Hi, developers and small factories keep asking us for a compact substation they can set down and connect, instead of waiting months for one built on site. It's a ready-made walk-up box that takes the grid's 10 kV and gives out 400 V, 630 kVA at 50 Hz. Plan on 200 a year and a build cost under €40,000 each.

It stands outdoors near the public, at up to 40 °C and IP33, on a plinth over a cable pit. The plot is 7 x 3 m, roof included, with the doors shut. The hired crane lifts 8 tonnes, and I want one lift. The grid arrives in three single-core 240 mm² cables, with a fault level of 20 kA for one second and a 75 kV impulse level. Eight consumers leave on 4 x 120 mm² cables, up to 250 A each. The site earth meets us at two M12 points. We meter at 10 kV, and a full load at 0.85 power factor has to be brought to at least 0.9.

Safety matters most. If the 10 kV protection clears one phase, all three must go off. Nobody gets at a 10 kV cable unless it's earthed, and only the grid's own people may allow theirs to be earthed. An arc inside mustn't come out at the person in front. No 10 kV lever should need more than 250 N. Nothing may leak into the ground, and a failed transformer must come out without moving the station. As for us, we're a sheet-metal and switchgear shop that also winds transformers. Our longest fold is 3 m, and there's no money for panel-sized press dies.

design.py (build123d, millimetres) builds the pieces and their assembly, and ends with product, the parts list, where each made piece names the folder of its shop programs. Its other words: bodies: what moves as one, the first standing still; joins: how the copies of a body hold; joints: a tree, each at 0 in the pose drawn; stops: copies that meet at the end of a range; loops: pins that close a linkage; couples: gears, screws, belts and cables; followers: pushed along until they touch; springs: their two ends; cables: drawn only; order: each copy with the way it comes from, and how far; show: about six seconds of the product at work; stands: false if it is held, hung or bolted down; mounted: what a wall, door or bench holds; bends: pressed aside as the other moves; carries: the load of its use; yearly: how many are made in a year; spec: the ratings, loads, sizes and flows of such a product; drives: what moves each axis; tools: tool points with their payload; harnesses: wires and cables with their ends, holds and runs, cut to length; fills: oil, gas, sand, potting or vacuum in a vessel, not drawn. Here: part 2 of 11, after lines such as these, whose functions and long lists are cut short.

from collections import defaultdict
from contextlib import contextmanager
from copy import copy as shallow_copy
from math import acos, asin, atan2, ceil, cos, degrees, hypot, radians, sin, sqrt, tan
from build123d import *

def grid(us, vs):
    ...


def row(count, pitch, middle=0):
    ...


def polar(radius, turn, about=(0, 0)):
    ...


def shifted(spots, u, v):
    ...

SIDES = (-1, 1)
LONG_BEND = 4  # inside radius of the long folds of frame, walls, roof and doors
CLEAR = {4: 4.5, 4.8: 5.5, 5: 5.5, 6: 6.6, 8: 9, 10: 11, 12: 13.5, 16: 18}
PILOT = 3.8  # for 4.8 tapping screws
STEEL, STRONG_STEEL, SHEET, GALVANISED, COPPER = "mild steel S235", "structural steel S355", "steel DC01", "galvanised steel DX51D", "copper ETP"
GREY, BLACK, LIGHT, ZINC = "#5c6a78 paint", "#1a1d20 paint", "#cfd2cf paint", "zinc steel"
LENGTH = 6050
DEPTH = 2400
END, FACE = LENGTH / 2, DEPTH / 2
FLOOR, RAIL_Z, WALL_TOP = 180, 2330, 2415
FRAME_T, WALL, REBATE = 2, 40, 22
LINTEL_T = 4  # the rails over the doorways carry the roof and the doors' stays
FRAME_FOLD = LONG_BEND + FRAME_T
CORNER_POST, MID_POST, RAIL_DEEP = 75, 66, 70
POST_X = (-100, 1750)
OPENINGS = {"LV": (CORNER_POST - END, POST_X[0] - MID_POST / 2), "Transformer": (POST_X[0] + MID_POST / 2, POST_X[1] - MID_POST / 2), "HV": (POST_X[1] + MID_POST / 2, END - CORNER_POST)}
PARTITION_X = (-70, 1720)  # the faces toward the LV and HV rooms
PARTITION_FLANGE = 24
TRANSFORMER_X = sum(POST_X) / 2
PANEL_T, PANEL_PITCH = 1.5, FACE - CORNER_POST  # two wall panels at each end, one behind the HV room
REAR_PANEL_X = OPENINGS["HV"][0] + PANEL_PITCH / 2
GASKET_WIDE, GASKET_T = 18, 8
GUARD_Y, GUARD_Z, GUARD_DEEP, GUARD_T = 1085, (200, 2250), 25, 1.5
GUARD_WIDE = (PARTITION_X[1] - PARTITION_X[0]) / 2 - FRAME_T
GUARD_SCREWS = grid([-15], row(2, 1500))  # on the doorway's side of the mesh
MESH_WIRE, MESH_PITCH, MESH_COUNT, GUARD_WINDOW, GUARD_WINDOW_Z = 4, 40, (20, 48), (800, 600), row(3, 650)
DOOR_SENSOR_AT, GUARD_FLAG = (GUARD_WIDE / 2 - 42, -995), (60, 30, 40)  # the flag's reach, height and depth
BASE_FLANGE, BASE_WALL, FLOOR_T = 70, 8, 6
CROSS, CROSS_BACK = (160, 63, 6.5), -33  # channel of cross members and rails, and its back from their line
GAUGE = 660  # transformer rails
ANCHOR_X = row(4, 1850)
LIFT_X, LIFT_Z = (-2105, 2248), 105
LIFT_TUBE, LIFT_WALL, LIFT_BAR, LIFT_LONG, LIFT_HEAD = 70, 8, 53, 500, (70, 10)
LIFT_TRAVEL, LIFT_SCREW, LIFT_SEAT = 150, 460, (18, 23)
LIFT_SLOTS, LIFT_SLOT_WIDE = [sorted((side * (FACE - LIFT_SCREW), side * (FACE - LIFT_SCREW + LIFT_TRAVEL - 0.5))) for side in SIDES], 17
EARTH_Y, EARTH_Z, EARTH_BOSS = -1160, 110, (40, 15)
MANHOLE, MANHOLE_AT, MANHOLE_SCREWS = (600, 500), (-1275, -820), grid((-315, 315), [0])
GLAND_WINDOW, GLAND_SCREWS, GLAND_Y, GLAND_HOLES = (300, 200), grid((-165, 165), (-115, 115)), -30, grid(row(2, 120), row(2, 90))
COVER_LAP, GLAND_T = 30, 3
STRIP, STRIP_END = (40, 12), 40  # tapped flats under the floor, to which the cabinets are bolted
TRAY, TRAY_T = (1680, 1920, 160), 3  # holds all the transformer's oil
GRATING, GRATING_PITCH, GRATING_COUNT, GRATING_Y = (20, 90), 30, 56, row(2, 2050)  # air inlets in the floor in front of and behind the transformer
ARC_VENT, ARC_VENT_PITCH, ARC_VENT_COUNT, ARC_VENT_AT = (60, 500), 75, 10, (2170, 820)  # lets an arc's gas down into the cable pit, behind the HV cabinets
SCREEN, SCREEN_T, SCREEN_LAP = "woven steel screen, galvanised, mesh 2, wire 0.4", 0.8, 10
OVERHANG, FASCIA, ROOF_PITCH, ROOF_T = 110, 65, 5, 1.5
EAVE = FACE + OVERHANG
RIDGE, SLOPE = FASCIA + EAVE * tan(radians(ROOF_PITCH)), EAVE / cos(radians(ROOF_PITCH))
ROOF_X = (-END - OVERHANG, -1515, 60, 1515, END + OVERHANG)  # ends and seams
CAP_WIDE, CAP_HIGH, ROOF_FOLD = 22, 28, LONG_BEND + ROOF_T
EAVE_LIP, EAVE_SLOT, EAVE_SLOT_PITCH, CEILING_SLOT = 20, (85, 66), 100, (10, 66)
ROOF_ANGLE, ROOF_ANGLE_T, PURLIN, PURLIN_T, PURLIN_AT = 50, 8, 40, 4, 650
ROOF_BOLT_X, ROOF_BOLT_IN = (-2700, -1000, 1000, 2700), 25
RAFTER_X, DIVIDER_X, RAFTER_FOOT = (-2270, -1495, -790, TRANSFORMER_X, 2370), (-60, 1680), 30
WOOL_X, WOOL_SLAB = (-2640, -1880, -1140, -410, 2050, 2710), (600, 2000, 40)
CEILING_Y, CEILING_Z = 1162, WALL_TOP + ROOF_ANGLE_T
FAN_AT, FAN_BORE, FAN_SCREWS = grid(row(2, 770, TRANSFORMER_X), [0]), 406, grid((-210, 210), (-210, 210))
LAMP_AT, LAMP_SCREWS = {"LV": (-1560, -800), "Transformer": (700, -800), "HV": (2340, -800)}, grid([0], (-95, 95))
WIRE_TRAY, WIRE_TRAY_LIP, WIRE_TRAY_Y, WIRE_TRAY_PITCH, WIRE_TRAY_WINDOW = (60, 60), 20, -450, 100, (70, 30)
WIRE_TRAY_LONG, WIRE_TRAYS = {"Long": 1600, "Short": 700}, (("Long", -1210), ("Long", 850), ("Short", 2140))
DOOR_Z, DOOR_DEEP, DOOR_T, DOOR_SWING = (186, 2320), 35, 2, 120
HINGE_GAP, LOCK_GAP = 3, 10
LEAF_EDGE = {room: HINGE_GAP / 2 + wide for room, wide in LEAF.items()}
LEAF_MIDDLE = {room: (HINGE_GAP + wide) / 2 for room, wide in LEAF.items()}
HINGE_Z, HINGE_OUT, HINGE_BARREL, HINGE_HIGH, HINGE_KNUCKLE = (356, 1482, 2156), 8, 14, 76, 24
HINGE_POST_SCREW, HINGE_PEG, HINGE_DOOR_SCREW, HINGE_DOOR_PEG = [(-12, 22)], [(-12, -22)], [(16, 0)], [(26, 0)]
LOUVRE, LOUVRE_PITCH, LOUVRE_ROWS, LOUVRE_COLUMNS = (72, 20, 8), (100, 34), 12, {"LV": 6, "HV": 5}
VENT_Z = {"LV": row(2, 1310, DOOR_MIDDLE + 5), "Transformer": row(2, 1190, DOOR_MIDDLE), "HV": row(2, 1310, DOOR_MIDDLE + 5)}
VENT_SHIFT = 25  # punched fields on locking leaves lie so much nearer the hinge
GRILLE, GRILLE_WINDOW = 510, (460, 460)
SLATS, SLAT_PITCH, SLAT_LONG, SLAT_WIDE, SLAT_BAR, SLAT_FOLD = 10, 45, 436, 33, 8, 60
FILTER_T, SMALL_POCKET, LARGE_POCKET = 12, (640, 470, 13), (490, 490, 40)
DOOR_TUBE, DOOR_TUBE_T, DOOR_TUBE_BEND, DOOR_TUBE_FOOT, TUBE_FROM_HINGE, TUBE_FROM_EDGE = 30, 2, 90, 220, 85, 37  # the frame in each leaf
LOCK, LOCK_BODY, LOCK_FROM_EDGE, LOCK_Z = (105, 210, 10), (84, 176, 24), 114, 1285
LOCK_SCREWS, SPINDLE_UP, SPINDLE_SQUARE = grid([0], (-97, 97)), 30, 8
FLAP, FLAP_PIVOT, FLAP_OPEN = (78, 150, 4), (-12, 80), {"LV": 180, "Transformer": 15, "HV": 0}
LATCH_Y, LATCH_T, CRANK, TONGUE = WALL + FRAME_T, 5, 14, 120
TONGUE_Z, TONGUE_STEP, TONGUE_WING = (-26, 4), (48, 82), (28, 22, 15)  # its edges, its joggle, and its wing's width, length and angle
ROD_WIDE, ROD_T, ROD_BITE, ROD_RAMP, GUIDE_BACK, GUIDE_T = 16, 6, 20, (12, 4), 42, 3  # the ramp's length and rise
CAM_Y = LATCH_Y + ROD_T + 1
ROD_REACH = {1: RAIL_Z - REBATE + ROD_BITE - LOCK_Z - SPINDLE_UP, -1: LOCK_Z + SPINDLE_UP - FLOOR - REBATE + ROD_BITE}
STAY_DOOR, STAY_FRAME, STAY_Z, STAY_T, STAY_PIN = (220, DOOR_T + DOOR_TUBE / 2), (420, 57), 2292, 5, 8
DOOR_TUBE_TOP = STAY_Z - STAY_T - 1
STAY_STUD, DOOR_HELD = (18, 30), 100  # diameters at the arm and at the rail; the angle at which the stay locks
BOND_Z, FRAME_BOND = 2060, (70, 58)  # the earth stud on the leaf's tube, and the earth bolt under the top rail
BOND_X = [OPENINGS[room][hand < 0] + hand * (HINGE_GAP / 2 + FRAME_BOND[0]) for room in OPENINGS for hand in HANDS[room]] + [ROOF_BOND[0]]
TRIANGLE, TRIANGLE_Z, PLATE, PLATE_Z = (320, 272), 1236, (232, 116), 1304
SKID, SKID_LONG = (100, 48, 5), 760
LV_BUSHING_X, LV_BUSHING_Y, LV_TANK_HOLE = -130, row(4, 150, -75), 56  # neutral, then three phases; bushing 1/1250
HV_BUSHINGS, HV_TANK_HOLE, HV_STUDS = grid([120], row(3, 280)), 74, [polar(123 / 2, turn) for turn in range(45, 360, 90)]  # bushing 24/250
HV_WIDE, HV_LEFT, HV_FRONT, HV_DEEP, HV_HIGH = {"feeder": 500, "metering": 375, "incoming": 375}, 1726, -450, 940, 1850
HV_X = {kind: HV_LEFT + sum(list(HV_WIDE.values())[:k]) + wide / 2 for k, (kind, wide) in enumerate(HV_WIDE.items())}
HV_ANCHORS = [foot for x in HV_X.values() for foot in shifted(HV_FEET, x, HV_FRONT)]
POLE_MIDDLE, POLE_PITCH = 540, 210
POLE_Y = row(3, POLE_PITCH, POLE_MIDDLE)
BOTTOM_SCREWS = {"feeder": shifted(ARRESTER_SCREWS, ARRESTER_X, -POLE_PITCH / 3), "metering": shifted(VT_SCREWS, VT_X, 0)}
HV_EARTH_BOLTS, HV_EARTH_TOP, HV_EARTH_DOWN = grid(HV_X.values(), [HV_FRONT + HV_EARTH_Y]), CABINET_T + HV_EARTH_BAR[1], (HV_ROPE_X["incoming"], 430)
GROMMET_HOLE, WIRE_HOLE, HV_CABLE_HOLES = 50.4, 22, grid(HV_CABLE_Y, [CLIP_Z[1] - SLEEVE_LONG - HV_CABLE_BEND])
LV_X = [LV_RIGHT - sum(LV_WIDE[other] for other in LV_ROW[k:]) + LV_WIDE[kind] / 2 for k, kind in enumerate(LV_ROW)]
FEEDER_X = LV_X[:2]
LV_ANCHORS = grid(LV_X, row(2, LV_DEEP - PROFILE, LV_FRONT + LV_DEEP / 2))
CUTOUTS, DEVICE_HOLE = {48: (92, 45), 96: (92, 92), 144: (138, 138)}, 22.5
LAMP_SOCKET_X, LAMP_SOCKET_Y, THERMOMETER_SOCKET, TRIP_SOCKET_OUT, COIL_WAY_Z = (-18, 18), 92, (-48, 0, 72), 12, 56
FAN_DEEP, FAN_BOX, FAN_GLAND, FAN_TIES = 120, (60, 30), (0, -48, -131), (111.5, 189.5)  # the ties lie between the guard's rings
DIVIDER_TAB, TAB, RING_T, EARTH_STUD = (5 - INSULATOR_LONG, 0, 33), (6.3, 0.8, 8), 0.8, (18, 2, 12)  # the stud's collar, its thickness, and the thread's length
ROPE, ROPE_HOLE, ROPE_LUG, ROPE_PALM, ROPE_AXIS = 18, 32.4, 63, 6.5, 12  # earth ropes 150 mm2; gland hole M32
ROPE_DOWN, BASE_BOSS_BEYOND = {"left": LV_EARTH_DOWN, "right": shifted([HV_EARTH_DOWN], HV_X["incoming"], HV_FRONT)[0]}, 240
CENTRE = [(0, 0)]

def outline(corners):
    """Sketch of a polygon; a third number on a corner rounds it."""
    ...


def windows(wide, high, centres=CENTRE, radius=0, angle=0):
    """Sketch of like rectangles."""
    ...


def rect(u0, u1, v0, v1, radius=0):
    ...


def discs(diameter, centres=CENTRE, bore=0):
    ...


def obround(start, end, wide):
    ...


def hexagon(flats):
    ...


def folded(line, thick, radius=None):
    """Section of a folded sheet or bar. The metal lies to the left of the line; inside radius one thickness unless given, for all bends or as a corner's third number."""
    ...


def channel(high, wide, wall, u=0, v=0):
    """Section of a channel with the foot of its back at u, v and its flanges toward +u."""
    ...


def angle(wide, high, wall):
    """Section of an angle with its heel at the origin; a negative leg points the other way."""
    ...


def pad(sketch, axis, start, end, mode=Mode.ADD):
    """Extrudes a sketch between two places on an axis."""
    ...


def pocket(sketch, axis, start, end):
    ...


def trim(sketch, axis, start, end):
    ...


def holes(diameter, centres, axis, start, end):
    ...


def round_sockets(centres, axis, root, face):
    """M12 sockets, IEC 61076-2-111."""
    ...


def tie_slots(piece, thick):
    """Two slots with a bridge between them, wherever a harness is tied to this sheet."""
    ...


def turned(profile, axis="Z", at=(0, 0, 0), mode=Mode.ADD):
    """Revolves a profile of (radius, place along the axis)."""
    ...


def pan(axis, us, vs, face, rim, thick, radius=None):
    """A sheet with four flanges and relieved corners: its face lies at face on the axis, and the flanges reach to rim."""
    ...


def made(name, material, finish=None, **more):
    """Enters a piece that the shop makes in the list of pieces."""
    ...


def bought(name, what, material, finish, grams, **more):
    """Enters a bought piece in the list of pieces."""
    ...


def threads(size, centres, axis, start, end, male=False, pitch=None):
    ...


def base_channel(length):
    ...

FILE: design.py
@made("Base front", STEEL, BLACK)
def make_base_front():
    with BuildPart() as part:
        base_channel(LENGTH)
        holes(LIFT_TUBE + 0.1, grid(LIFT_X, [LIFT_Z]), "Y", 0, BASE_WALL)
        holes(CLEAR[16], grid(ANCHOR_X, [40]), "Z", 0, BASE_WALL)
    return part.part


@made("Base rear", STEEL, BLACK)
def make_base_rear():
    with BuildPart() as part:
        mirror(make_base_front(), about=Plane.XZ)
    return part.part


@made("Base end", STEEL, BLACK)
def make_base_end():
    with BuildPart() as part:
        base_channel(DEPTH)
        holes(CLEAR[12], [(-EARTH_Y, EARTH_Z)], "Y", 0, BASE_WALL)
    return part.part


STRIP_Y = {"LV": [y for _, y in LV_ANCHORS[:2]], "HV": [y for _, y in HV_ANCHORS[:2]]}
STRIP_HOLES = {"LV": grid(LV_X, [0]), "HV": grid(HV_X.values(), [0])}
COPES = [(side * (FACE - BASE_FLANGE - 2), side * FACE) for side in SIDES]  # under the base's flanges
COPES += [(first - STRIP[0] / 2 - 1, last + STRIP[0] / 2 + 1) for first, last in ((STRIP_Y["LV"][0], STRIP_Y["HV"][0]), *[(rear, rear) for _, rear in STRIP_Y.values()])]


@made("Cross member", STEEL, BLACK)
def make_cross_member():
    with BuildPart() as part:
        pad(channel(*CROSS, CROSS_BACK, -CROSS[0]), "Y", BASE_WALL - FACE, FACE - BASE_WALL)
        for cope in COPES:
            pocket(rect(*cope, -STRIP[1], 0), "X", -CROSS[1], CROSS[1])
    return part.part


def anchor_strip(room):
    bolts = STRIP_HOLES[room]
    with BuildPart() as part:
        pad(rect(bolts[0][0] - STRIP_END, bolts[-1][0] + STRIP_END, *row(2, STRIP[0])), "Z", -STRIP[1], 0)
        holes(10, bolts, "Z", -STRIP[1], 0)
    return part.part


@made("LV anchor strip", STEEL, BLACK, threads=threads(10, STRIP_HOLES["LV"], "Z", 0, -STRIP[1]))
def make_lv_anchor_strip():
    return anchor_strip("LV")


@made("HV anchor strip", STEEL, BLACK, threads=threads(10, STRIP_HOLES["HV"], "Z", 0, -STRIP[1]))
def make_hv_anchor_strip():
    return anchor_strip("HV")


@made("Lifting tube", STRONG_STEEL, BLACK)
def make_lifting_tube():
    with BuildPart() as part:
        pad(discs(LIFT_TUBE, bore=LIFT_TUBE - 2 * LIFT_WALL), "Y", -FACE, FACE)
        for ends in LIFT_SLOTS:
            pocket(obround(*grid([0], ends), LIFT_SLOT_WIDE), "Z", 0, LIFT_TUBE)
    return part.part


@made("Lifting bar", "alloy steel 42CrMo4", "#26292d paint", threads=threads(10, [(0, LIFT_SCREW)], "Z", LIFT_SEAT[1], 4))
def make_lifting_bar():
    head, thick = LIFT_HEAD
    with BuildPart() as part:
        turned([(0, -thick), (head / 2, -thick, 3), (head / 2, 0), (LIFT_BAR / 2, 0), (LIFT_BAR / 2, LIFT_LONG - 3), (LIFT_BAR / 2 - 3, LIFT_LONG), (0, LIFT_LONG)], "Y")
        holes(LIFT_SEAT[0], [(0, LIFT_SCREW)], "Z", LIFT_SEAT[1], LIFT_BAR)
        holes(10, [(0, LIFT_SCREW)], "Z", 0, LIFT_BAR)
    return part.part


@made("Earth boss", STEEL, BLACK, threads=threads(12, CENTRE, "Y", -EARTH_BOSS[1], 0))
def make_earth_boss():
    with BuildPart() as part:
        pad(discs(EARTH_BOSS[0], bore=12), "Y", -EARTH_BOSS[1], 0)  # its face is masked against the paint, and takes a lug M12
    return part.part


def floor_plate(x0, x1):
    pad(rect(x0, x1, BASE_FLANGE - FACE, FACE - BASE_FLANGE), "Z", -FLOOR_T, 0)


LV_FLOOR_SCREWS = [*shifted(MANHOLE_SCREWS, *MANHOLE_AT), *[s for x in FEEDER_X for s in shifted(GLAND_SCREWS, x, GLAND_Y)]]


@made("LV floor", STEEL, BLACK, threads=threads(6, LV_FLOOR_SCREWS, "Z", 0, -FLOOR_T))
def make_lv_floor():
    with BuildPart() as part:
        floor_plate(BASE_FLANGE - END, PARTITION_X[0])
        pocket(windows(*MANHOLE, [MANHOLE_AT], 30), "Z", -FLOOR_T, 0)
        pocket(windows(*GLAND_WINDOW, grid(FEEDER_X, [GLAND_Y]), 10), "Z", -FLOOR_T, 0)
        holes(6, LV_FLOOR_SCREWS, "Z", -FLOOR_T, 0)
        holes(CLEAR[10], LV_ANCHORS, "Z", -FLOOR_T, 0)
        holes(ROPE_HOLE, [ROPE_DOWN["left"]], "Z", -FLOOR_T, 0)
    return part.part


@made("Transformer floor", STEEL, BLACK)
def make_transformer_floor():
    with BuildPart() as part:
        floor_plate(*PARTITION_X)
        pocket(windows(*GRATING, grid(row(GRATING_COUNT, GRATING_PITCH, TRANSFORMER_X), GRATING_Y)), "Z", -FLOOR_T, 0)
    return part.part


@made("HV floor", STEEL, BLACK, threads=threads(10, HV_EARTH_BOLTS, "Z", 0, -FLOOR_T))
def make_hv_floor():
    with BuildPart() as part:
        floor_plate(PARTITION_X[1], END - BASE_FLANGE)
        pocket(windows(160, 560, [(HV_X["incoming"], HV_FRONT + POLE_MIDDLE)], 10), "Z", -FLOOR_T, 0)
        pocket(windows(*ARC_VENT, shifted(grid(row(ARC_VENT_COUNT, ARC_VENT_PITCH), [0]), *ARC_VENT_AT), 10), "Z", -FLOOR_T, 0)
        holes(CLEAR[10], HV_ANCHORS, "Z", -FLOOR_T, 0)
        holes(10, HV_EARTH_BOLTS, "Z", -FLOOR_T, 0)
        holes(40, [ROPE_DOWN["right"]], "Z", -FLOOR_T, 0)  # clears the cabinet's grommet
        holes(12, [tip for kind in BOTTOM_SCREWS for y in POLE_Y for tip in shifted(BOTTOM_SCREWS[kind], HV_X[kind], HV_FRONT + y)], "Z", -FLOOR_T, 0)
    return part.part


def screen(slot, pitch, count):
    """Covers a row of slots, and is spot-welded round them."""
    with BuildPart() as part:
        pad(windows((count - 1) * pitch + slot[0] + 2 * SCREEN_LAP, slot[1] + 2 * SCREEN_LAP), "Z", 0, SCREEN_T)
    return part.part


@bought("Floor screen", f"{SCREEN}, 1690 x 110", GALVANISED, "#3a3e42 paint", 160)
def make_floor_screen():
    return screen(GRATING, GRATING_PITCH, GRATING_COUNT)


@bought("Arc vent screen", f"{SCREEN}, 755 x 520", GALVANISED, "#3a3e42 paint", 330)
def make_arc_vent_screen():
    return screen(ARC_VENT, ARC_VENT_PITCH, ARC_VENT_COUNT)


@made("Manhole cover", STEEL, BLACK)
def make_manhole_cover():
    with BuildPart() as part:
        pad(windows(*[size + 2 * COVER_LAP for size in MANHOLE], radius=20), "Z", 0, FLOOR_T)
        pocket(windows(60, 10, grid([0], (-180, 180)), 4), "Z", 0, FLOOR_T)  # for lifting keys
        holes(CLEAR[6], MANHOLE_SCREWS, "Z", 0, FLOOR_T)
    return part.part


@made("Gland plate", "aluminium 5052-H32")
def make_gland_plate():
    with BuildPart() as part:
        pad(windows(*[size + 2 * COVER_LAP for size in GLAND_WINDOW], radius=5), "Z", 0, GLAND_T)
        holes(CLEAR[6], GLAND_SCREWS, "Z", 0, GLAND_T)
        holes(GROMMET_HOLE, GLAND_HOLES, "Z", 0, GLAND_T)  # gland hole M50
    return part.part


@made("Oil tray", STEEL, BLACK)
def make_oil_tray():
    with BuildPart() as part:
        pan("Z", row(2, TRAY[0]), row(2, TRAY[1]), 0, TRAY[2], TRAY_T, LONG_BEND)  # the corners are seal-welded
    return part.part


@made("Transformer rail", STEEL, BLACK)
def make_transformer_rail():
    with BuildPart() as part:
        pad(channel(*CROSS, CROSS_BACK, -CROSS[0]), "Y", *row(2, TRAY[1] - 60))
        holes(CLEAR[16], grid([0], row(2, GAUGE)), "Z", -CROSS[2], 0)
    return part.part


# ======================================================================== Frame and walls


def hinge_holes(edges):
    """Screw holes beside each of a post's edges, given as (x, the side on which the door hangs)."""
    for x, hand in edges:
        holes(CLEAR[5], [(x + hand * (HINGE_GAP / 2 + u), z + v - FLOOR) for z in HINGE_Z for u, v in HINGE_POST_SCREW + HINGE_PEG], "Y", 0, FRAME_T)


def corner_post(hand, hinged, wide=CORNER_POST):
    line = [(WALL, CORNER_POST + REBATE), (WALL, CORNER_POST), (0, CORNER_POST), (0, 0), (wide, 0), (wide, WALL), (wide + REBATE, WALL)]
    with BuildPart() as part:
        pad(folded([(hand * u, v) for u, v in line][::hand], FRAME_T, LONG_BEND), "Z", 0, RAIL_Z - FLOOR)
        hinge_holes([(hand * CORNER_POST, hand)] * hinged)
    return part.part


def mid_post(hands):
    half = MID_POST / 2
    with BuildPart() as part:
        pad(folded([(-half - REBATE, WALL), (-half, WALL), (-half, 0), (half, 0), (half, WALL), (half + REBATE, WALL)], FRAME_T, LONG_BEND), "Z", 0, RAIL_Z - FLOOR)
        hinge_holes([(hand * half, hand) for hand in hands])
    return part.part


@made("Left corner post", SHEET, GREY)
def make_left_corner_post():
    return corner_post(1, True)


@made("Right corner post", SHEET, GREY)
def make_right_corner_post():
    return corner_post(-1, True)


@made("Plain corner post", SHEET, GREY)
def make_plain_corner_post():
    return corner_post(1, False, END - REAR_PANEL_X - PANEL_PITCH / 2)


@made("Hinge post", SHEET, GREY)
def make_hinge_post():
    return mid_post(SIDES)


@made("Lock post", SHEET, GREY)
def make_lock_post():
    return mid_post([-1])


@made("Wall post", SHEET, GREY)
def make_wall_post():
    return mid_post([1])


def bond_holes(x0, x1):
    return [(x - (x0 + x1) / 2, FRAME_BOND[1]) for x in BOND_X if x0 < x < x1]


def bond_threads(x0, x1):
    half = (WALL_TOP - RAIL_Z) / 2
    return [thread for side in SIDES for thread in threads(5, bond_holes(x0, x1), "Z", side * half, side * (half - LINTEL_T))]


def top_rail(x0, x1, mitres, bolts=ROOF_BOLT_X, deep=RAIL_DEEP, thick=LINTEL_T, tied=None):
    """Alike above and below, so that the same rail serves the rear when it is turned over."""
    half, reach, middle, fold = (WALL_TOP - RAIL_Z) / 2, (x1 - x0) / 2, (x0 + x1) / 2, LONG_BEND + thick
    with BuildPart() as part:
        pad(folded([(deep, half), (0, half), (0, -half), (deep, -half)], thick, LONG_BEND), "X", -reach, reach)
        for side in mitres:
            pocket(outline([(side * (reach - u), v) for u, v in ((0, 0), (FRAME_T, 0), (FRAME_T, fold), (fold, fold), (RAIL_DEEP, RAIL_DEEP), (0, RAIL_DEEP))]), "Z", -half, half)
            pocket(windows(2 * fold, 2 * fold, grid([0], (-half, half))), "X", side * (reach - fold), side * reach)
        if bolts:
            holes(CLEAR[8], [(x - middle, ROOF_BOLT_IN) for x in bolts if x0 < x < x1], "Z", -half, half)
            holes(5, bond_holes(x0, x1), "Z", -half, half)  # the seats of the earth bolts are masked against the paint
        tie_slots(tied, thick)
    return part.part


@made("LV top rail", STEEL, GREY, threads=bond_threads(-END, POST_X[0]))
def make_lv_top_rail():
    return top_rail(-END, POST_X[0], [-1])


@made("Transformer top rail", STEEL, GREY, threads=bond_threads(*POST_X))
def make_transformer_top_rail():
    return top_rail(*POST_X, [], tied="Transformer top rail")


@made("HV top rail", STEEL, GREY, threads=bond_threads(POST_X[1], END))
def make_hv_top_rail():
    return top_rail(POST_X[1], END, [1])


@made("End top rail", SHEET, GREY)
def make_end_top_rail():
    return top_rail(-FACE, FACE, SIDES, bolts=(), deep=WALL, thick=FRAME_T)


def sill(x0, x1):
    """The stepped strip under and over an opening, against which the doors close."""
    with BuildPart() as part:
        pad(folded([(6, 0), (WALL + FRAME_T, 0), (WALL + FRAME_T, REBATE)], FRAME_T, LONG_BEND), "X", *row(2, x1 - x0 - 2 * REBATE))
    return part.part


@made("LV sill", SHEET, GREY)
def make_lv_sill():
    return sill(*OPENINGS["LV"])


@made("Transformer sill", SHEET, GREY)
def make_transformer_sill():
    return sill(*OPENINGS["Transformer"])


@made("HV sill", SHEET, GREY)
def make_hv_sill():
    return sill(*OPENINGS["HV"])


PANEL_X, PANEL_Z = row(2, PANEL_PITCH), (FLOOR, RAIL_Z)


@made("Wall skin", GALVANISED, GREY)
def make_wall_skin():
    with BuildPart() as part:
        pan("Y", PANEL_X, PANEL_Z, 0, WALL - LONG_BEND, PANEL_T, LONG_BEND)
    return part.part


@made("Wall liner", GALVANISED, LIGHT)
def make_wall_liner():
    with BuildPart() as part:
        pan("Y", (PANEL_X[0] + PANEL_T, PANEL_X[1] - PANEL_T), (PANEL_Z[0] + PANEL_T, PANEL_Z[1] - PANEL_T), WALL, WALL / 2, 1, LONG_BEND)
    return part.part


@bought("Wall wool", "rock wool slab 1100 x 2100 x 38, 100 kg/m3", "ceramic fibre board", "#b9a66a paint", 8700)
def make_wall_wool():
    with BuildPart() as part:
        pad(windows(1100, 2100, [(0, sum(PANEL_Z) / 2)]), "Y", PANEL_T, WALL - 1)
    return part.part


def partition(hand):
    reach, between = FACE - WALL - FRAME_T, FACE - RAIL_DEEP - FRAME_T
    pad(folded([(hand * PARTITION_FLANGE, reach), (0, reach), (0, -reach), (hand * PARTITION_FLANGE, -reach)][::hand], FRAME_T, LONG_BEND), "Z", FLOOR + FRAME_FOLD, RAIL_Z - FRAME_T)
    pad(folded([(hand * PARTITION_FLANGE, WALL_TOP), (0, WALL_TOP), (0, FLOOR), (hand * PARTITION_FLANGE, FLOOR)][::hand], FRAME_T, LONG_BEND), "Y", -between, between)
    holes(PILOT, [(side * (GUARD_Y - u), sum(GUARD_Z) / 2 + v) for side in SIDES for u, v in GUARD_SCREWS], "X", 0, hand * FRAME_T)


@made("LV partition", SHEET, GREY)
def make_lv_partition():
    with BuildPart() as part:
        partition(1)
        lv_partition_openings()
    return part.part


@made("HV partition", SHEET, GREY)
def make_hv_partition():
    with BuildPart() as part:
        partition(-1)
        hv_partition_openings()
    return part.part


def guard_frame():
    pan("Y", row(2, GUARD_WIDE), row(2, GUARD_Z[1] - GUARD_Z[0]), 0, -GUARD_DEEP, GUARD_T, LONG_BEND)
    for diameter, screw in zip((CLEAR[4.8], PILOT), GUARD_SCREWS):  # its partner hangs upside down
        holes(diameter, [screw], "X", 0, GUARD_WIDE)
    holes(CLEAR[4.8], GUARD_SCREWS, "X", -GUARD_WIDE, 0)
    pocket(windows(*GUARD_WINDOW, grid([0], GUARD_WINDOW_Z), 5), "Y", -GUARD_T, 0)


@made("Guard frame", GALVANISED, "#d9b316 paint")
def make_guard_frame():
    with BuildPart() as part:
        guard_frame()
        holes(DEVICE_HOLE, [DOOR_SENSOR_AT], "Y", -GUARD_T, 0)
    return part.part


@made("Flag guard frame", GALVANISED, "#d9b316 paint")
def make_flag_guard_frame():
    """Its flag lies before the sensor on its partner: whichever guard is moved, the 10 kV switch trips."""
    (reach, high, deep), edge = GUARD_FLAG, GUARD_WIDE / 2 - GUARD_T
    with BuildPart() as part:
        guard_frame()
        pad(folded([(edge, -GUARD_DEEP), (edge, -deep), (edge + reach, -deep)], GUARD_T, LONG_BEND), "Z", *row(2, high, -DOOR_SENSOR_AT[1]))
    return part.part


@bought("Guard mesh", "welded steel mesh panel 40 x 40 x 4, edged, 824 x 1944", STEEL, "#d9b316 paint", 7700)
def make_guard_mesh():
    with BuildPart() as part:
        with BuildSketch(Plane.XZ):
            Rectangle(*[count * MESH_PITCH + 24 for count in MESH_COUNT])
            with GridLocations(MESH_PITCH, MESH_PITCH, *MESH_COUNT):
                Rectangle(MESH_PITCH - MESH_WIRE, MESH_PITCH - MESH_WIRE, mode=Mode.SUBTRACT)
        extrude(amount=-2.5)
    return part.part


# ======================================================================== Roof

FRONT_SLOPE = Pos(0, 0, RIDGE) * Rot(ROOF_PITCH, 0, 0)  # on the roof's top face at the ridge; -y runs down to the eave
UNDER_RIDGE = RIDGE - ROOF_T / cos(radians(ROOF_PITCH))


def under_roof(y):
    return UNDER_RIDGE - abs(y) * tan(radians(ROOF_PITCH))


def roof_sheet(wide, seams):
    """Both slopes with their fascias, and an upturned edge on each side that has a seam."""
    with BuildPart() as part:
        pad(folded([(EAVE - EAVE_LIP, 0), (EAVE, 0), (EAVE, FASCIA), (0, RIDGE), (-EAVE, FASCIA), (-EAVE, 0), (EAVE_LIP - EAVE, 0)], ROOF_T, LONG_BEND), "X", -wide / 2, wide / 2)
        for turn, hand in [(0, side) for side in seams] + [(180, -side) for side in seams]:
            slope, edge = Plane(Rot(0, 0, turn) * FRONT_SLOPE * Plane.XZ.location), hand * wide / 2
            extrude(slope.offset(4) * rect(edge - hand * ROOF_FOLD, edge, -2 * ROOF_T, ROOF_T), SLOPE - 12, dir=slope.z_dir, mode=Mode.SUBTRACT)
            extrude(slope.offset(6) * folded([(edge - hand * 10, -ROOF_T), (edge, -ROOF_T), (edge, CAP_HIGH - ROOF_T)][::hand], ROOF_T, LONG_BEND), SLOPE - 16, dir=slope.z_dir)
    return part.part


@made("End roof sheet", GALVANISED, GREY)
def make_end_roof_sheet():
    return roof_sheet(ROOF_X[1] - ROOF_X[0], [1])


@made("Wide roof sheet", GALVANISED, GREY)
def make_wide_roof_sheet():
    return roof_sheet(ROOF_X[2] - ROOF_X[1], SIDES)


@made("Narrow roof sheet", GALVANISED, GREY)
def make_narrow_roof_sheet():
    return roof_sheet(ROOF_X[3] - ROOF_X[2], SIDES)


@made("Soffit", GALVANISED, GREY)
def make_soffit():
    """The warm air leaves the roof through its slots."""
    long, wide = ROOF_X[-1] - ROOF_X[0], OVERHANG - EAVE_LIP
    with BuildPart() as part:
        pad(rect(*row(2, long), -wide, 0), "Z", 0, ROOF_T)
        pocket(windows(*EAVE_SLOT, grid(row(LENGTH // EAVE_SLOT_PITCH, EAVE_SLOT_PITCH), [-wide / 2])), "Z", 0, ROOF_T)
    return part.part


@bought("Eave screen", f"{SCREEN}, 6005 x 86", GALVANISED, "#3a3e42 paint", 440)
def make_eave_screen():
    return screen(EAVE_SLOT, EAVE_SLOT_PITCH, LENGTH // EAVE_SLOT_PITCH)


@made("Seam cap", GALVANISED, GREY)
def make_seam_cap():
    half, mitre = CAP_WIDE / 2, CAP_HIGH * tan(radians(ROOF_PITCH))
    with BuildPart() as part:
        pad(Rot(0, 0, -90) * channel(CAP_WIDE, CAP_HIGH, ROOF_T, -CAP_HIGH, -half), "Y", -SLOPE, mitre)
        pocket(outline([(0, 0), (mitre, 0), (mitre, CAP_HIGH)]), "X", -half, half)
    return part.part


@made("Gable", GALVANISED, GREY)
def make_gable():
    reach, relief = EAVE - ROOF_T, FACE + 2
    ear = [(relief, ROOF_FOLD), (relief, ROOF_T), (reach, ROOF_T, LONG_BEND), (reach, under_roof(reach), LONG_BEND)]
    with BuildPart() as part:
        pad(outline([*ear, (0, UNDER_RIDGE, LONG_BEND), *[(-y, *rest) for y, *rest in ear[::-1]]]), "X", 0, ROOF_T)
        pad(folded([(0, 10), (0, 0), (OVERHANG, 0)], ROOF_T, LONG_BEND), "Y", -FACE, FACE)
    return part.part


@made("Eave angle", STEEL, GREY, threads=threads(8, grid(ROOF_BOLT_X, [ROOF_BOLT_IN]), "Z", 0, ROOF_ANGLE_T) + threads(8, grid(ROOF_BOLT_X, [ROOF_BOLT_IN]), "Y", 0, ROOF_ANGLE_T))
def make_eave_angle():
    with BuildPart() as part:
        pad(angle(ROOF_ANGLE, ROOF_ANGLE, ROOF_ANGLE_T), "X", -END, END)
        for axis in "YZ":  # both legs are tapped, so that it serves front and rear
            holes(8, grid(ROOF_BOLT_X, [ROOF_BOLT_IN]), axis, 0, ROOF_ANGLE_T)
    return part.part


@made("Roof tie", STEEL, GREY)
def make_roof_tie():
    with BuildPart() as part:
        pad(angle(ROOF_ANGLE, ROOF_ANGLE, ROOF_ANGLE_T), "Y", ROOF_ANGLE - FACE, FACE - ROOF_ANGLE)
    return part.part


@made("Purlin", STEEL, GREY)
def make_purlin():
    with BuildPart() as part:
        pad(angle(PURLIN, -PURLIN, PURLIN_T), "X", ROOF_X[0] + ROOF_T, ROOF_X[-1] - ROOF_T)
    return part.part


def rafter_plate():
    reach, foot = FACE - ROOF_ANGLE_T, ROOF_ANGLE_T + ROOF_T
    pad(outline([(-reach, foot + 10), (reach, foot + 10), (reach, under_roof(reach)), (0, UNDER_RIDGE, LONG_BEND), (-reach, under_roof(reach))]), "X", 0, FRAME_T)
    pad(folded([(0, foot + 10), (0, foot), (RAFTER_FOOT, foot)], FRAME_T, LONG_BEND), "Y", -reach, reach)
    seat = rect(0, PURLIN_T + 0.1, -ROOF_T - PURLIN, 0) + rect(0, PURLIN + 1, -ROOF_T - PURLIN_T, 0)
    for turn in (0, 180):
        extrude(Rot(0, 0, turn) * FRONT_SLOPE * Plane.YZ.location * Pos(-PURLIN_AT, 0) * seat, FRAME_T, both=True, mode=Mode.SUBTRACT)


@made("Rafter", GALVANISED, GREY)
def make_rafter():
    with BuildPart() as part:
        rafter_plate()
        holes(60, grid(row(7, 150), [85]), "X", 0, FRAME_T)
    return part.part


@made("Roof divider", GALVANISED, GREY)
def make_roof_divider():
    with BuildPart() as part:
        rafter_plate()
    return part.part


def ceiling(room, x0, x1):
    with BuildPart() as part:
        pad(rect(x0, x1, -CEILING_Y, CEILING_Y), "Z", 0, ROOF_T)
        holes(PILOT, shifted(LAMP_SCREWS, *LAMP_AT[room]), "Z", 0, ROOF_T)
        if room == "Transformer":
            holes(FAN_BORE, FAN_AT, "Z", 0, ROOF_T)
            holes(PILOT, [s for fan in FAN_AT for s in shifted(FAN_SCREWS, *fan)], "Z", 0, ROOF_T)
        else:
            pocket(windows(*CEILING_SLOT, grid(row(int((x1 - x0) / 60) - 2, 60, (x0 + x1) / 2), (-1070, 1070))), "Z", 0, ROOF_T)
    return part.part


@made("LV ceiling", GALVANISED, GREY)
def make_lv_ceiling():
    return ceiling("LV", ROOF_ANGLE_T - END, PARTITION_X[0])


@made("Transformer ceiling", GALVANISED, GREY)
def make_transformer_ceiling():
    return ceiling("Transformer", PARTITION_X[0] + ROOF_ANGLE_T, PARTITION_X[1] - ROOF_ANGLE_T)


@made("HV ceiling", GALVANISED, GREY)
def make_hv_ceiling():
    return ceiling("HV", PARTITION_X[1], END - ROOF_ANGLE_T)


def wire_tray(kind):
    """Spot-welded under the ceiling; the lamps' cables leave through the windows in its web."""
    (wide, deep), long = WIRE_TRAY, WIRE_TRAY_LONG[kind]
    with BuildPart() as part:
        pad(folded([(-WIRE_TRAY_LIP, -ROOF_T), (0, -ROOF_T), (0, -deep), (wide, -deep), (wide, WIRE_TRAY_LIP - deep)], ROOF_T, LONG_BEND), "X", *row(2, long))
        pocket(windows(*WIRE_TRAY_WINDOW, grid(row(long // WIRE_TRAY_PITCH, WIRE_TRAY_PITCH), [-deep / 2]), 8), "Y", 0, ROOF_T)
        tie_slots(f"{kind} wire tray", ROOF_T)
    return part.part


@made("Long wire tray", GALVANISED, GREY)
def make_long_wire_tray():
    return wire_tray("Long")


@made("Short wire tray", GALVANISED, GREY)
def make_short_wire_tray():
    return wire_tray("Short")


@bought("Window grommet", "EPDM open grommet for a window 70 x 30", "rubber EPDM", "black rubber", 6)
def make_window_grommet():
    with BuildPart() as part:  # its inner lip is left out
        pad(windows(*[size + 0.4 for size in WIRE_TRAY_WINDOW], radius=8.2), "Y", 0, 4)
        pad(windows(*[size + 8 for size in WIRE_TRAY_WINDOW], radius=12), "Y", -2, 0)
        pocket(windows(*[size - 5 for size in WIRE_TRAY_WINDOW], radius=5.5), "Y", -2, 4)
    return part.part


@bought("Edge guard", "self-adhesive PVC edge strip for sheet 1.5, 80 long", "PVC", "black plastic", 4)
def make_edge_guard():
    with BuildPart() as part:
        pad(rect(-3, 3, -8, 3, 2), "X", -40, 40)
        pocket(rect(*row(2, ROOF_T), -8, 0), "X", -40, 40)
    return part.part


@bought("Roof wool", "rock wool slab 600 x 2000 x 40, 100 kg/m3", "ceramic fibre board", "#b9a66a paint", 4800)
def make_roof_wool():
    with BuildPart() as part:
        pad(windows(*WOOL_SLAB[:2]), "Z", 0, WOOL_SLAB[2])
    return part.part


FAN = "axial fan 400 with guard, motor 230 V 120 W 1400 rpm, 30 m3/min, with terminal box and cable gland"

@bought("Fan case", FAN, SHEET, "black paint", 5200)
def make_fan_case():
    with BuildPart() as part:
        pad(windows(460, 460, radius=15), "Z", -2, 0)
        pad(discs(FAN_BORE + 4), "Z", -FAN_DEEP, 0)
        holes(FAN_BORE, CENTRE, "Z", -FAN_DEEP, 0)
        holes(CLEAR[4.8], FAN_SCREWS, "Z", -2, 0)
        for turn in (0, 90):
            pad(windows(FAN_BORE + 2, 10, angle=turn), "Z", -FAN_DEEP, 5 - FAN_DEEP)
        for diameter in range(130, FAN_BORE - 10, 26):  # guard rings
            pad(discs(diameter + 4, bore=diameter), "Z", -FAN_DEEP, 2 - FAN_DEEP)
        turned([(0, -FAN_DEEP), (55, -FAN_DEEP), (55, -62), (6.1, -62), (6.1, -100), (0, -100)])
        pad(windows(FAN_BOX[0], FAN_BOX[0], radius=6), "Z", -FAN_DEEP - FAN_BOX[1], -FAN_DEEP)
        pad(Pos(FAN_GLAND[::2]) * hexagon(19), "Y", FAN_GLAND[1], 0)
    return part.part


@bought("Fan rotor", FAN, SHEET, "black paint", 1300)
def make_fan_rotor():
    with BuildPart() as part:
        turned([(0, -99.9), (6, -99.9), (6, -60), (52, -60), (52, -10, 8), (0, -10)])
        for turn in range(0, 360, 72):
            extrude(Rot(0, 0, turn) * Pos(0, 0, -38) * Rot(25, 0, 0) * outline([(40, -22), (186, -70, 20), (198, 0, 150), (186, 70, 20), (40, 22)]), 1, both=True)
    return part.part


@bought("Room lamp", "LED bulkhead lamp 230 V 12 W with presence sensor, M12 power inlet and capped outlet", "PC", "white plastic", 450)
def make_room_lamp():
    with BuildPart() as part:
        pad(windows(100, 210, radius=30), "Z", -3, 0)
        pad(windows(90, 165, radius=40), "Z", -65, -3)
        fillet(part.edges().group_by(Axis.Z)[0], 25)
        holes(CLEAR[4.8], LAMP_SCREWS, "Z", -3, 0)
        round_sockets(grid(LAMP_SOCKET_X, [-WIRE_TRAY[1] / 2]), "Y", 0, LAMP_SOCKET_Y)
    return part.part


# ======================================================================== Doors


def vent_x(room, hand):
    return hand * (LEAF_MIDDLE[room] - (VENT_SHIFT if hand < 0 and room in LOUVRE_COLUMNS else 0))


def lock_x(room):
    return LOCK_FROM_EDGE - LEAF_EDGE[room]


def louvre_hood():
    long, wide, high = LOUVRE
    with BuildPart() as part:
        pad(outline([(-long / 2, 0), (high - long / 2, -high), (long / 2 - high, -high), (long / 2, 0)]), "Z", -wide / 2, wide / 2)
        trim(outline([(0, -wide / 2), (0, wide / 2), (-high, -wide / 2)]), "X", -long, long)
    return part.part


def louvre_fields(room, hand, level, mode=Mode.ADD):
    """A leaf's two fields of hoods, which stand out to -y from a face at level, with their mouths downward."""
    hood, columns = louvre_hood(), row(LOUVRE_COLUMNS[room], LOUVRE_PITCH[0], vent_x(room, hand))
    with Locations(*[(x, level, z) for middle in VENT_Z[room] for x, z in grid(columns, row(LOUVRE_ROWS, LOUVRE_PITCH[1], middle))]):
        add(hood, mode=mode)


def leaf_edges(room, hand):
    return sorted((hand * HINGE_GAP / 2, hand * LEAF_EDGE[room]))


def leaf(room, hand, vented=True):
    with BuildPart() as part:
        pan("Y", leaf_edges(room, hand), DOOR_Z, 0, DOOR_DEEP, DOOR_T, LONG_BEND)
        holes(CLEAR[5], grid([hand * u for u, _ in HINGE_DOOR_SCREW + HINGE_DOOR_PEG], HINGE_Z), "Y", 0, DOOR_T)
        if hand < 0:
            pocket(windows(LOCK_BODY[0] + 1, LOCK_BODY[1] + 1, [(lock_x(room), LOCK_Z)]), "Y", 0, DOOR_T)
            holes(CLEAR[5], shifted(LOCK_SCREWS, lock_x(room), LOCK_Z), "Y", 0, DOOR_T)
        if room == "Transformer":
            pocket(windows(*GRILLE_WINDOW, grid([vent_x(room, hand)], VENT_Z[room])), "Y", 0, DOOR_T)
        elif vented:
            louvre_fields(room, hand, 0)
            louvre_fields(room, hand, DOOR_T, Mode.SUBTRACT)
    return part.part


@made("LV left door", GALVANISED, GREY)
def make_lv_left_door():
    return leaf("LV", 1)


@made("LV right door", GALVANISED, GREY)
def make_lv_right_door():
    return leaf("LV", -1)


@made("Plain left door", GALVANISED, GREY)
def make_plain_left_door():
    return leaf("LV", 1, vented=False)  # behind the LV cabinets


@made("Plain right door", GALVANISED, GREY)
def make_plain_right_door():
    return leaf("LV", -1, vented=False)  # behind the LV cabinets


@made("Transformer left door", GALVANISED, GREY)
def make_transformer_left_door():
    return leaf("Transformer", 1)


@made("Transformer right door", GALVANISED, GREY)
def make_transformer_right_door():
    return leaf("Transformer", -1)


@made("HV door", GALVANISED, GREY)
def make_hv_door():
    return leaf("HV", -1)


@made("Grille", GALVANISED, GREY)
def make_grille():
    """Each slat is cut free on three sides and folded inward from the bar under it."""
    feet = row(SLATS, SLAT_PITCH, -SLAT_PITCH / 2)
    with BuildPart() as part:
        pad(windows(GRILLE, GRILLE, radius=3), "Y", -PANEL_T, 0)
        pocket(windows(SLAT_LONG + 4, SLAT_PITCH - SLAT_BAR, grid([0], [z + (SLAT_PITCH + SLAT_BAR) / 2 for z in feet])), "Y", -PANEL_T, 0)
        for z in feet:
            knee = (-PANEL_T, z + SLAT_BAR + 3)
            pad(folded([polar(SLAT_WIDE, 90 - SLAT_FOLD, knee), knee, (-PANEL_T, z + SLAT_BAR)], PANEL_T), "X", *row(2, SLAT_LONG))
    return part.part


def filter_pocket(wide, high, deep):
    """Open at the top, where the pad drops in."""
    half = wide / 2
    with BuildPart() as part:
        pad(folded([(-half - 18, 0), (-half, 0), (-half, deep), (half, deep), (half, 0), (half + 18, 0)], 1), "Z", 1 - high / 2, high / 2)
        pad(folded([(1, -high / 2 - 1), (deep + 1, -high / 2 - 1), (deep + 1, 5 - high / 2)], 1), "X", 2 - half, half - 2)
        pocket(windows(half - 26, high / 2 - 26, grid(row(2, half - 14), row(2, high / 2 - 14)), 5), "Y", deep, deep + 1)
    return part.part


def filter_pad(wide, high, deep):
    with BuildPart() as part:
        pad(windows(wide - 4, high), "Y", deep - FILTER_T, deep)
    return part.part


@made("Louvre filter pocket", GALVANISED, GREY)
def make_louvre_filter_pocket():
    return filter_pocket(*SMALL_POCKET)


@made("Grille filter pocket", GALVANISED, GREY)
def make_grille_filter_pocket():
    return filter_pocket(*LARGE_POCKET)


@bought("Louvre filter", "G4 filter pad with screen 636 x 470 x 12", "foam", "#0c0d0f plastic", 110)
def make_louvre_filter():
    return filter_pad(*SMALL_POCKET)


@bought("Grille filter", "G4 filter pad with screen 486 x 490 x 12", "foam", "#0c0d0f plastic", 90)
def make_grille_filter():
    return filter_pad(*LARGE_POCKET)


def door_frame(room):
    """A square tube runs up both edges of the leaf and across its top, where it takes the stay's pull."""
    near, far, top, half = TUBE_FROM_HINGE, LEAF_EDGE[room] - TUBE_FROM_EDGE, DOOR_TUBE_TOP - DOOR_TUBE / 2, DOOR_TUBE / 2
    bore = DOOR_TUBE - 2 * DOOR_TUBE_T
    section = windows(DOOR_TUBE, DOOR_TUBE, radius=2 * DOOR_TUBE_T) - windows(bore, bore, radius=DOOR_TUBE_T)
    with BuildPart() as part:
        with BuildLine(Plane.XZ) as path:
            FilletPolyline((near, DOOR_TUBE_FOOT), (near, top), (far, top), (far, DOOR_TUBE_FOOT), radius=DOOR_TUBE_BEND)
        sweep(Pos(near, 0, DOOR_TUBE_FOOT) * section, path.line)
        holes(STAY_PIN, [(STAY_DOOR[0], 0)], "Z", top - half, top + half)
    return part.part


@bought("Earth stud", "copper-plated earthing weld stud M8 x 12 with collar, capped for painting", "bolt steel 23MnB4", "copper", 9, threads=threads(8, CENTRE, "Z", sum(EARTH_STUD[1:]), EARTH_STUD[1], male=True))
def make_earth_stud():
    collar, thick, long = EARTH_STUD
    with BuildPart() as part:
        pad(discs(collar), "Z", 0, thick)
        pad(discs(8), "Z", thick, thick + long)
    return part.part


@made("LV door frame", STEEL, GREY)
def make_lv_door_frame():
    return door_frame("LV")


@made("Transformer door frame", STEEL, GREY)
def make_transformer_door_frame():
    return door_frame("Transformer")


@made("HV door frame", STEEL, GREY)
def make_hv_door_frame():
    return door_frame("HV")


MEETING_Z = (FLOOR + REBATE + 3, RAIL_Z - REBATE - 3)


@made("Meeting strip", GALVANISED, GREY)
def make_meeting_strip():
    with BuildPart() as part:
        pad(folded([(-DOOR_T, 15), (-DOOR_T, WALL), (REBATE, WALL)], FRAME_T, LONG_BEND), "Z", *MEETING_Z)
    return part.part


def door_gasket(room):
    """Drawn free: the leaves' edges press 3 into it."""
    wide, high = OPENINGS[room][1] - OPENINGS[room][0] - 2 * FRAME_T, RAIL_Z - FLOOR - 4 * FRAME_T
    with BuildPart() as part:
        pad(windows(wide, high), "Y", WALL - GASKET_T, WALL)
        pocket(windows(wide - 2 * GASKET_WIDE, high - 2 * GASKET_WIDE), "Y", WALL - GASKET_T, WALL)
    return part.part


@bought("LV door gasket", "self-adhesive EPDM foam strip 18 x 8, 9.9 m", "foam", "black rubber", 190)
def make_lv_door_gasket():
    return door_gasket("LV")


@bought("Transformer door gasket", "self-adhesive EPDM foam strip 18 x 8, 7.8 m", "foam", "black rubber", 150)
def make_transformer_door_gasket():
    return door_gasket("Transformer")


@bought("HV door gasket", "self-adhesive EPDM foam strip 18 x 8, 6.6 m", "foam", "black rubber", 125)
def make_hv_door_gasket():
    return door_gasket("HV")


@bought("Meeting gasket", "self-adhesive EPDM foam strip 18 x 8, 2.1 m", "foam", "black rubber", 40)
def make_meeting_gasket():
    with BuildPart() as part:
        pad(rect(FRAME_T, FRAME_T + GASKET_WIDE, WALL - GASKET_T, WALL), "Z", *MEETING_Z)
    return part.part


HINGE = "die-cast cabinet hinge 76 x 14, pegged and screwed from behind"


@bought("Hinge foot", HINGE, "zinc", "chrome", 85, threads=threads(5, HINGE_POST_SCREW, "Y", 0, -7))
def make_hinge_foot():
    radius, end, root = HINGE_BARREL / 2, HINGE_HIGH / 2, HINGE_KNUCKLE / 2 + 0.1
    half = [(3, root), (radius, root), (radius, end - 8), (3, end), (0, end)]
    with BuildPart() as part:
        turned([*[(r, -z) for r, z in half[::-1]], *half], at=(0, -HINGE_OUT, 0))
        pad(windows(17, 15, shifted(HINGE_POST_SCREW + HINGE_PEG, 3.5, 0)), "Y", -HINGE_OUT, 0)
        pad(discs(5.2, HINGE_PEG), "Y", 0, 4)
        holes(5, HINGE_POST_SCREW, "Y", -7, 0)
    return part.part


@bought("Hinge wing", HINGE, "zinc", "chrome", 45, threads=threads(5, HINGE_DOOR_SCREW, "Y", 0, -7))
def make_hinge_wing():
    half = HINGE_KNUCKLE / 2
    with BuildPart() as part:
        pad(discs(HINGE_BARREL, [(0, -HINGE_OUT)]), "Z", -half, half)
        pad(outline([(2, 1 - half), (31, -7, 5), (31, 7, 5), (2, half - 1)]), "Y", -HINGE_OUT, 0)
        pad(discs(5.2, HINGE_DOOR_PEG), "Y", 0, 4)
        holes(6.1, [(0, -HINGE_OUT)], "Z", -half, half)
        holes(5, HINGE_DOOR_SCREW, "Y", -7, 0)
    return part.part


DOOR_LOCK = "recessed keyed substation door lock 105 x 210 with quarter-turn handle and rain flap on a torque hinge"


@bought("Lock case", DOOR_LOCK, "zinc", "#b4c0c6 paint", 620, threads=threads(5, LOCK_SCREWS, "Y", 0, -8))
def make_lock_case():
    with BuildPart() as part:
        pad(windows(*LOCK[:2], radius=8), "Y", -LOCK[2], 0)
        chamfer(part.edges().group_by(Axis.Y)[0], 3)
        pad(windows(*LOCK_BODY[:2], radius=4), "Y", 0, LOCK_BODY[2])
        pad(discs(22, [(0, SPINDLE_UP)]), "Y", LOCK_BODY[2], 36)
        pocket(rect(-36, 36, -66, 74, 4), "Y", -LOCK[2], 20)
        pad(discs(26, [(0, -SPINDLE_UP)]), "Y", 2, 20)  # key cylinder
        pocket(windows(2.5, 10, [(0, -SPINDLE_UP)]), "Y", 2, 12)
        pad(discs(8, [FLAP_PIVOT]), "X", *row(2, FLAP[0] + 16))
        pocket(discs(8.4, [FLAP_PIVOT], bore=3), "X", *row(2, FLAP[0] + 0.2))
        holes(11.5, [(0, SPINDLE_UP)], "Y", 20, 36)
        holes(5, LOCK_SCREWS, "Y", -8, 0)
    return part.part


@bought("Lock flap", DOOR_LOCK, "zinc", "#c3ced3 paint", 150)
def make_lock_flap():
    wide, long, thick = FLAP
    with BuildPart() as part:
        pad(outline([(-wide / 2, 0), (-wide / 2, -long, 4), (wide / 2, -long, 4), (wide / 2, 0)]), "Y", -thick / 2, thick / 2)
        pad(windows(wide - 12, 5, [(0, 4 - long)]), "Y", -6, 0)  # finger lip
        pad(discs(8), "X", -wide / 2, wide / 2)
        holes(3, CENTRE, "X", -wide / 2, wide / 2)
    return part.part


@bought("Lock handle", DOOR_LOCK, "zinc", "chrome", 160, threads=threads(5, CENTRE, "Y", CAM_Y + LATCH_T, CAM_Y - 8))
def make_lock_handle():
    with BuildPart() as part:
        turned([(0, 8), (18, 8, 3), (18, 19.9), (5.7, 19.9), (5.7, CAM_Y), (0, CAM_Y)], "Y")
        pad(windows(14, 68, radius=6), "Y", -8, 10)
        pad(windows(SPINDLE_SQUARE, SPINDLE_SQUARE), "Y", CAM_Y, CAM_Y + LATCH_T)
        holes(5, CENTRE, "Y", CAM_Y - 8, CAM_Y + LATCH_T)
    return part.part


CRANK_PINS = [(CRANK, CRANK), (-CRANK, -CRANK)]


@made("Latch cam", STRONG_STEEL, ZINC)
def make_latch_cam():
    """The tongue is joggled onto the back of the frame; its wing leads, and draws the leaf onto the gasket."""
    (wide, long, slope), sole = TONGUE_WING, LATCH_Y + 0.2 - CAM_Y
    knee = (sole, TONGUE_Z[0] - 2 * LATCH_T)
    with BuildPart() as part:
        pad(discs(60), "Y", 0, LATCH_T)
        pad(folded([(-TONGUE, sole), (-TONGUE_STEP[1], sole), (-TONGUE_STEP[0], 0), (0, 0)], LATCH_T), "Z", *TONGUE_Z)
        pad(folded([(sole, TONGUE_Z[0]), knee, polar(long, slope - 90, knee)], LATCH_T), "X", -TONGUE, wide - TONGUE)
        pocket(windows(SPINDLE_SQUARE + 0.2, SPINDLE_SQUARE + 0.2), "Y", 0, LATCH_T)
        holes(5, CRANK_PINS, "Y", 0, LATCH_T)
    return part.part


def latch_rod(reach):
    """The ramp at its tip draws the leaf onto the gasket."""
    tip, (ramp, rise) = reach - CRANK, ROD_RAMP
    with BuildPart() as part:
        pad(outline([(0, -8), (ROD_T, -8), (ROD_T, tip), (rise, tip), (0, tip - ramp)]), "X", *row(2, ROD_WIDE))
        holes(5.2, CENTRE, "Y", 0, ROD_T)
    return part.part


@made("Upper latch rod", STEEL, ZINC)
def make_upper_latch_rod():
    return latch_rod(ROD_REACH[1])


@made("Lower latch rod", STEEL, ZINC)
def make_lower_latch_rod():
    return latch_rod(ROD_REACH[-1])


@made("Rod guide", STEEL, GREY)
def make_rod_guide():
    with BuildPart() as part:
        pad(folded([(DOOR_T, 25), (DOOR_T, 0), (LATCH_Y + ROD_T + 8, 0)], GUIDE_T), "X", *row(2, ROD_WIDE + 20))
        pocket(windows(ROD_WIDE + 1, ROD_T + 0.6, [(0, LATCH_Y + ROD_T / 2)]), "Z", 0, GUIDE_T)
    return part.part


def stay_span(swing):
    """From the door's pin to the frame's stud, with the door open so far."""
    u, v = STAY_DOOR[0], STAY_DOOR[1] + HINGE_OUT
    pin = polar(hypot(u, v), degrees(atan2(v, u)) - swing, (0, -HINGE_OUT))
    return hypot(STAY_FRAME[0] - pin[0], STAY_FRAME[1] - pin[1])


@made("Stay arm", STEEL, ZINC)
def make_stay_arm():
    """Pushed aside, the notch in the slot takes the stud and holds the open door against the wind."""
    end, notch = stay_span(DOOR_SWING) - 0.2, stay_span(DOOR_HELD)
    with BuildPart() as part:
        pad(obround((0, 0), (end, 0), 24), "Z", -STAY_T, 0)
        pad(windows(44, 38, [(notch, 7)], 12), "Z", -STAY_T, 0)
        for slot in (((stay_span(0) - 3, 0), (end, 0)), ((notch, 0), (notch, 12))):
            pocket(obround(*slot, 8.4), "Z", -STAY_T, 0)
        holes(STAY_PIN + 0.2, CENTRE, "Z", -STAY_T, 0)
    return part.part


@made("Stay stud", STEEL, GREY, threads=threads(8, CENTRE, "Z", -2, -18, male=True))
def make_stay_stud():
    high = RAIL_Z - STAY_Z
    with BuildPart() as part:
        turned([(0, -18), (3.2, -18), (4, -17.2), (4, 0), (STAY_STUD[0] / 2, 0), (STAY_STUD[1] / 2, high / 2), (STAY_STUD[1] / 2, high), (0, high)])
    return part.part


@made("Warning triangle", "aluminium 5052-H32", "#ebe9c8 paint")
def make_warning_triangle():
    with BuildPart() as part:
        pad(outline([(-TRIANGLE[0] / 2, 0, 8), (TRIANGLE[0] / 2, 0, 8), (0, TRIANGLE[1], 8)]), "Y", -1, 0)
    return part.part


@made("Room plate", "aluminium 5052-H32", "#e6e9ee paint")
def make_room_plate():
    with BuildPart() as part:
        pad(windows(*PLATE, radius=3), "Y", -1, 0)
    return part.part


# ======================================================================== Transformer

TANK_PAINT, PORCELAIN, PRESSBOARD = "#77827f paint", "#4a2418 plastic", "#b98a4e plastic"
LV_BUSHINGS = grid([LV_BUSHING_X], LV_BUSHING_Y)
COVER_STUDS = [stud for spot in HV_BUSHINGS for stud in shifted(HV_STUDS, *spot)]  # plug-welded from below
INSERT, INSERT_AT = (120, 570), (LV_BUSHING_X, sum(LV_BUSHING_Y) / 4)


@made("Tank skid", STEEL, TANK_PAINT)
def make_tank_skid():
    with BuildPart() as part:
        pad(Rot(0, 0, 90) * channel(*SKID, 0, -SKID[0] / 2), "X", *row(2, SKID_LONG))
        holes(CLEAR[16], grid(row(2, GAUGE), [0]), "Z", 0, SKID[2])
    return part.part
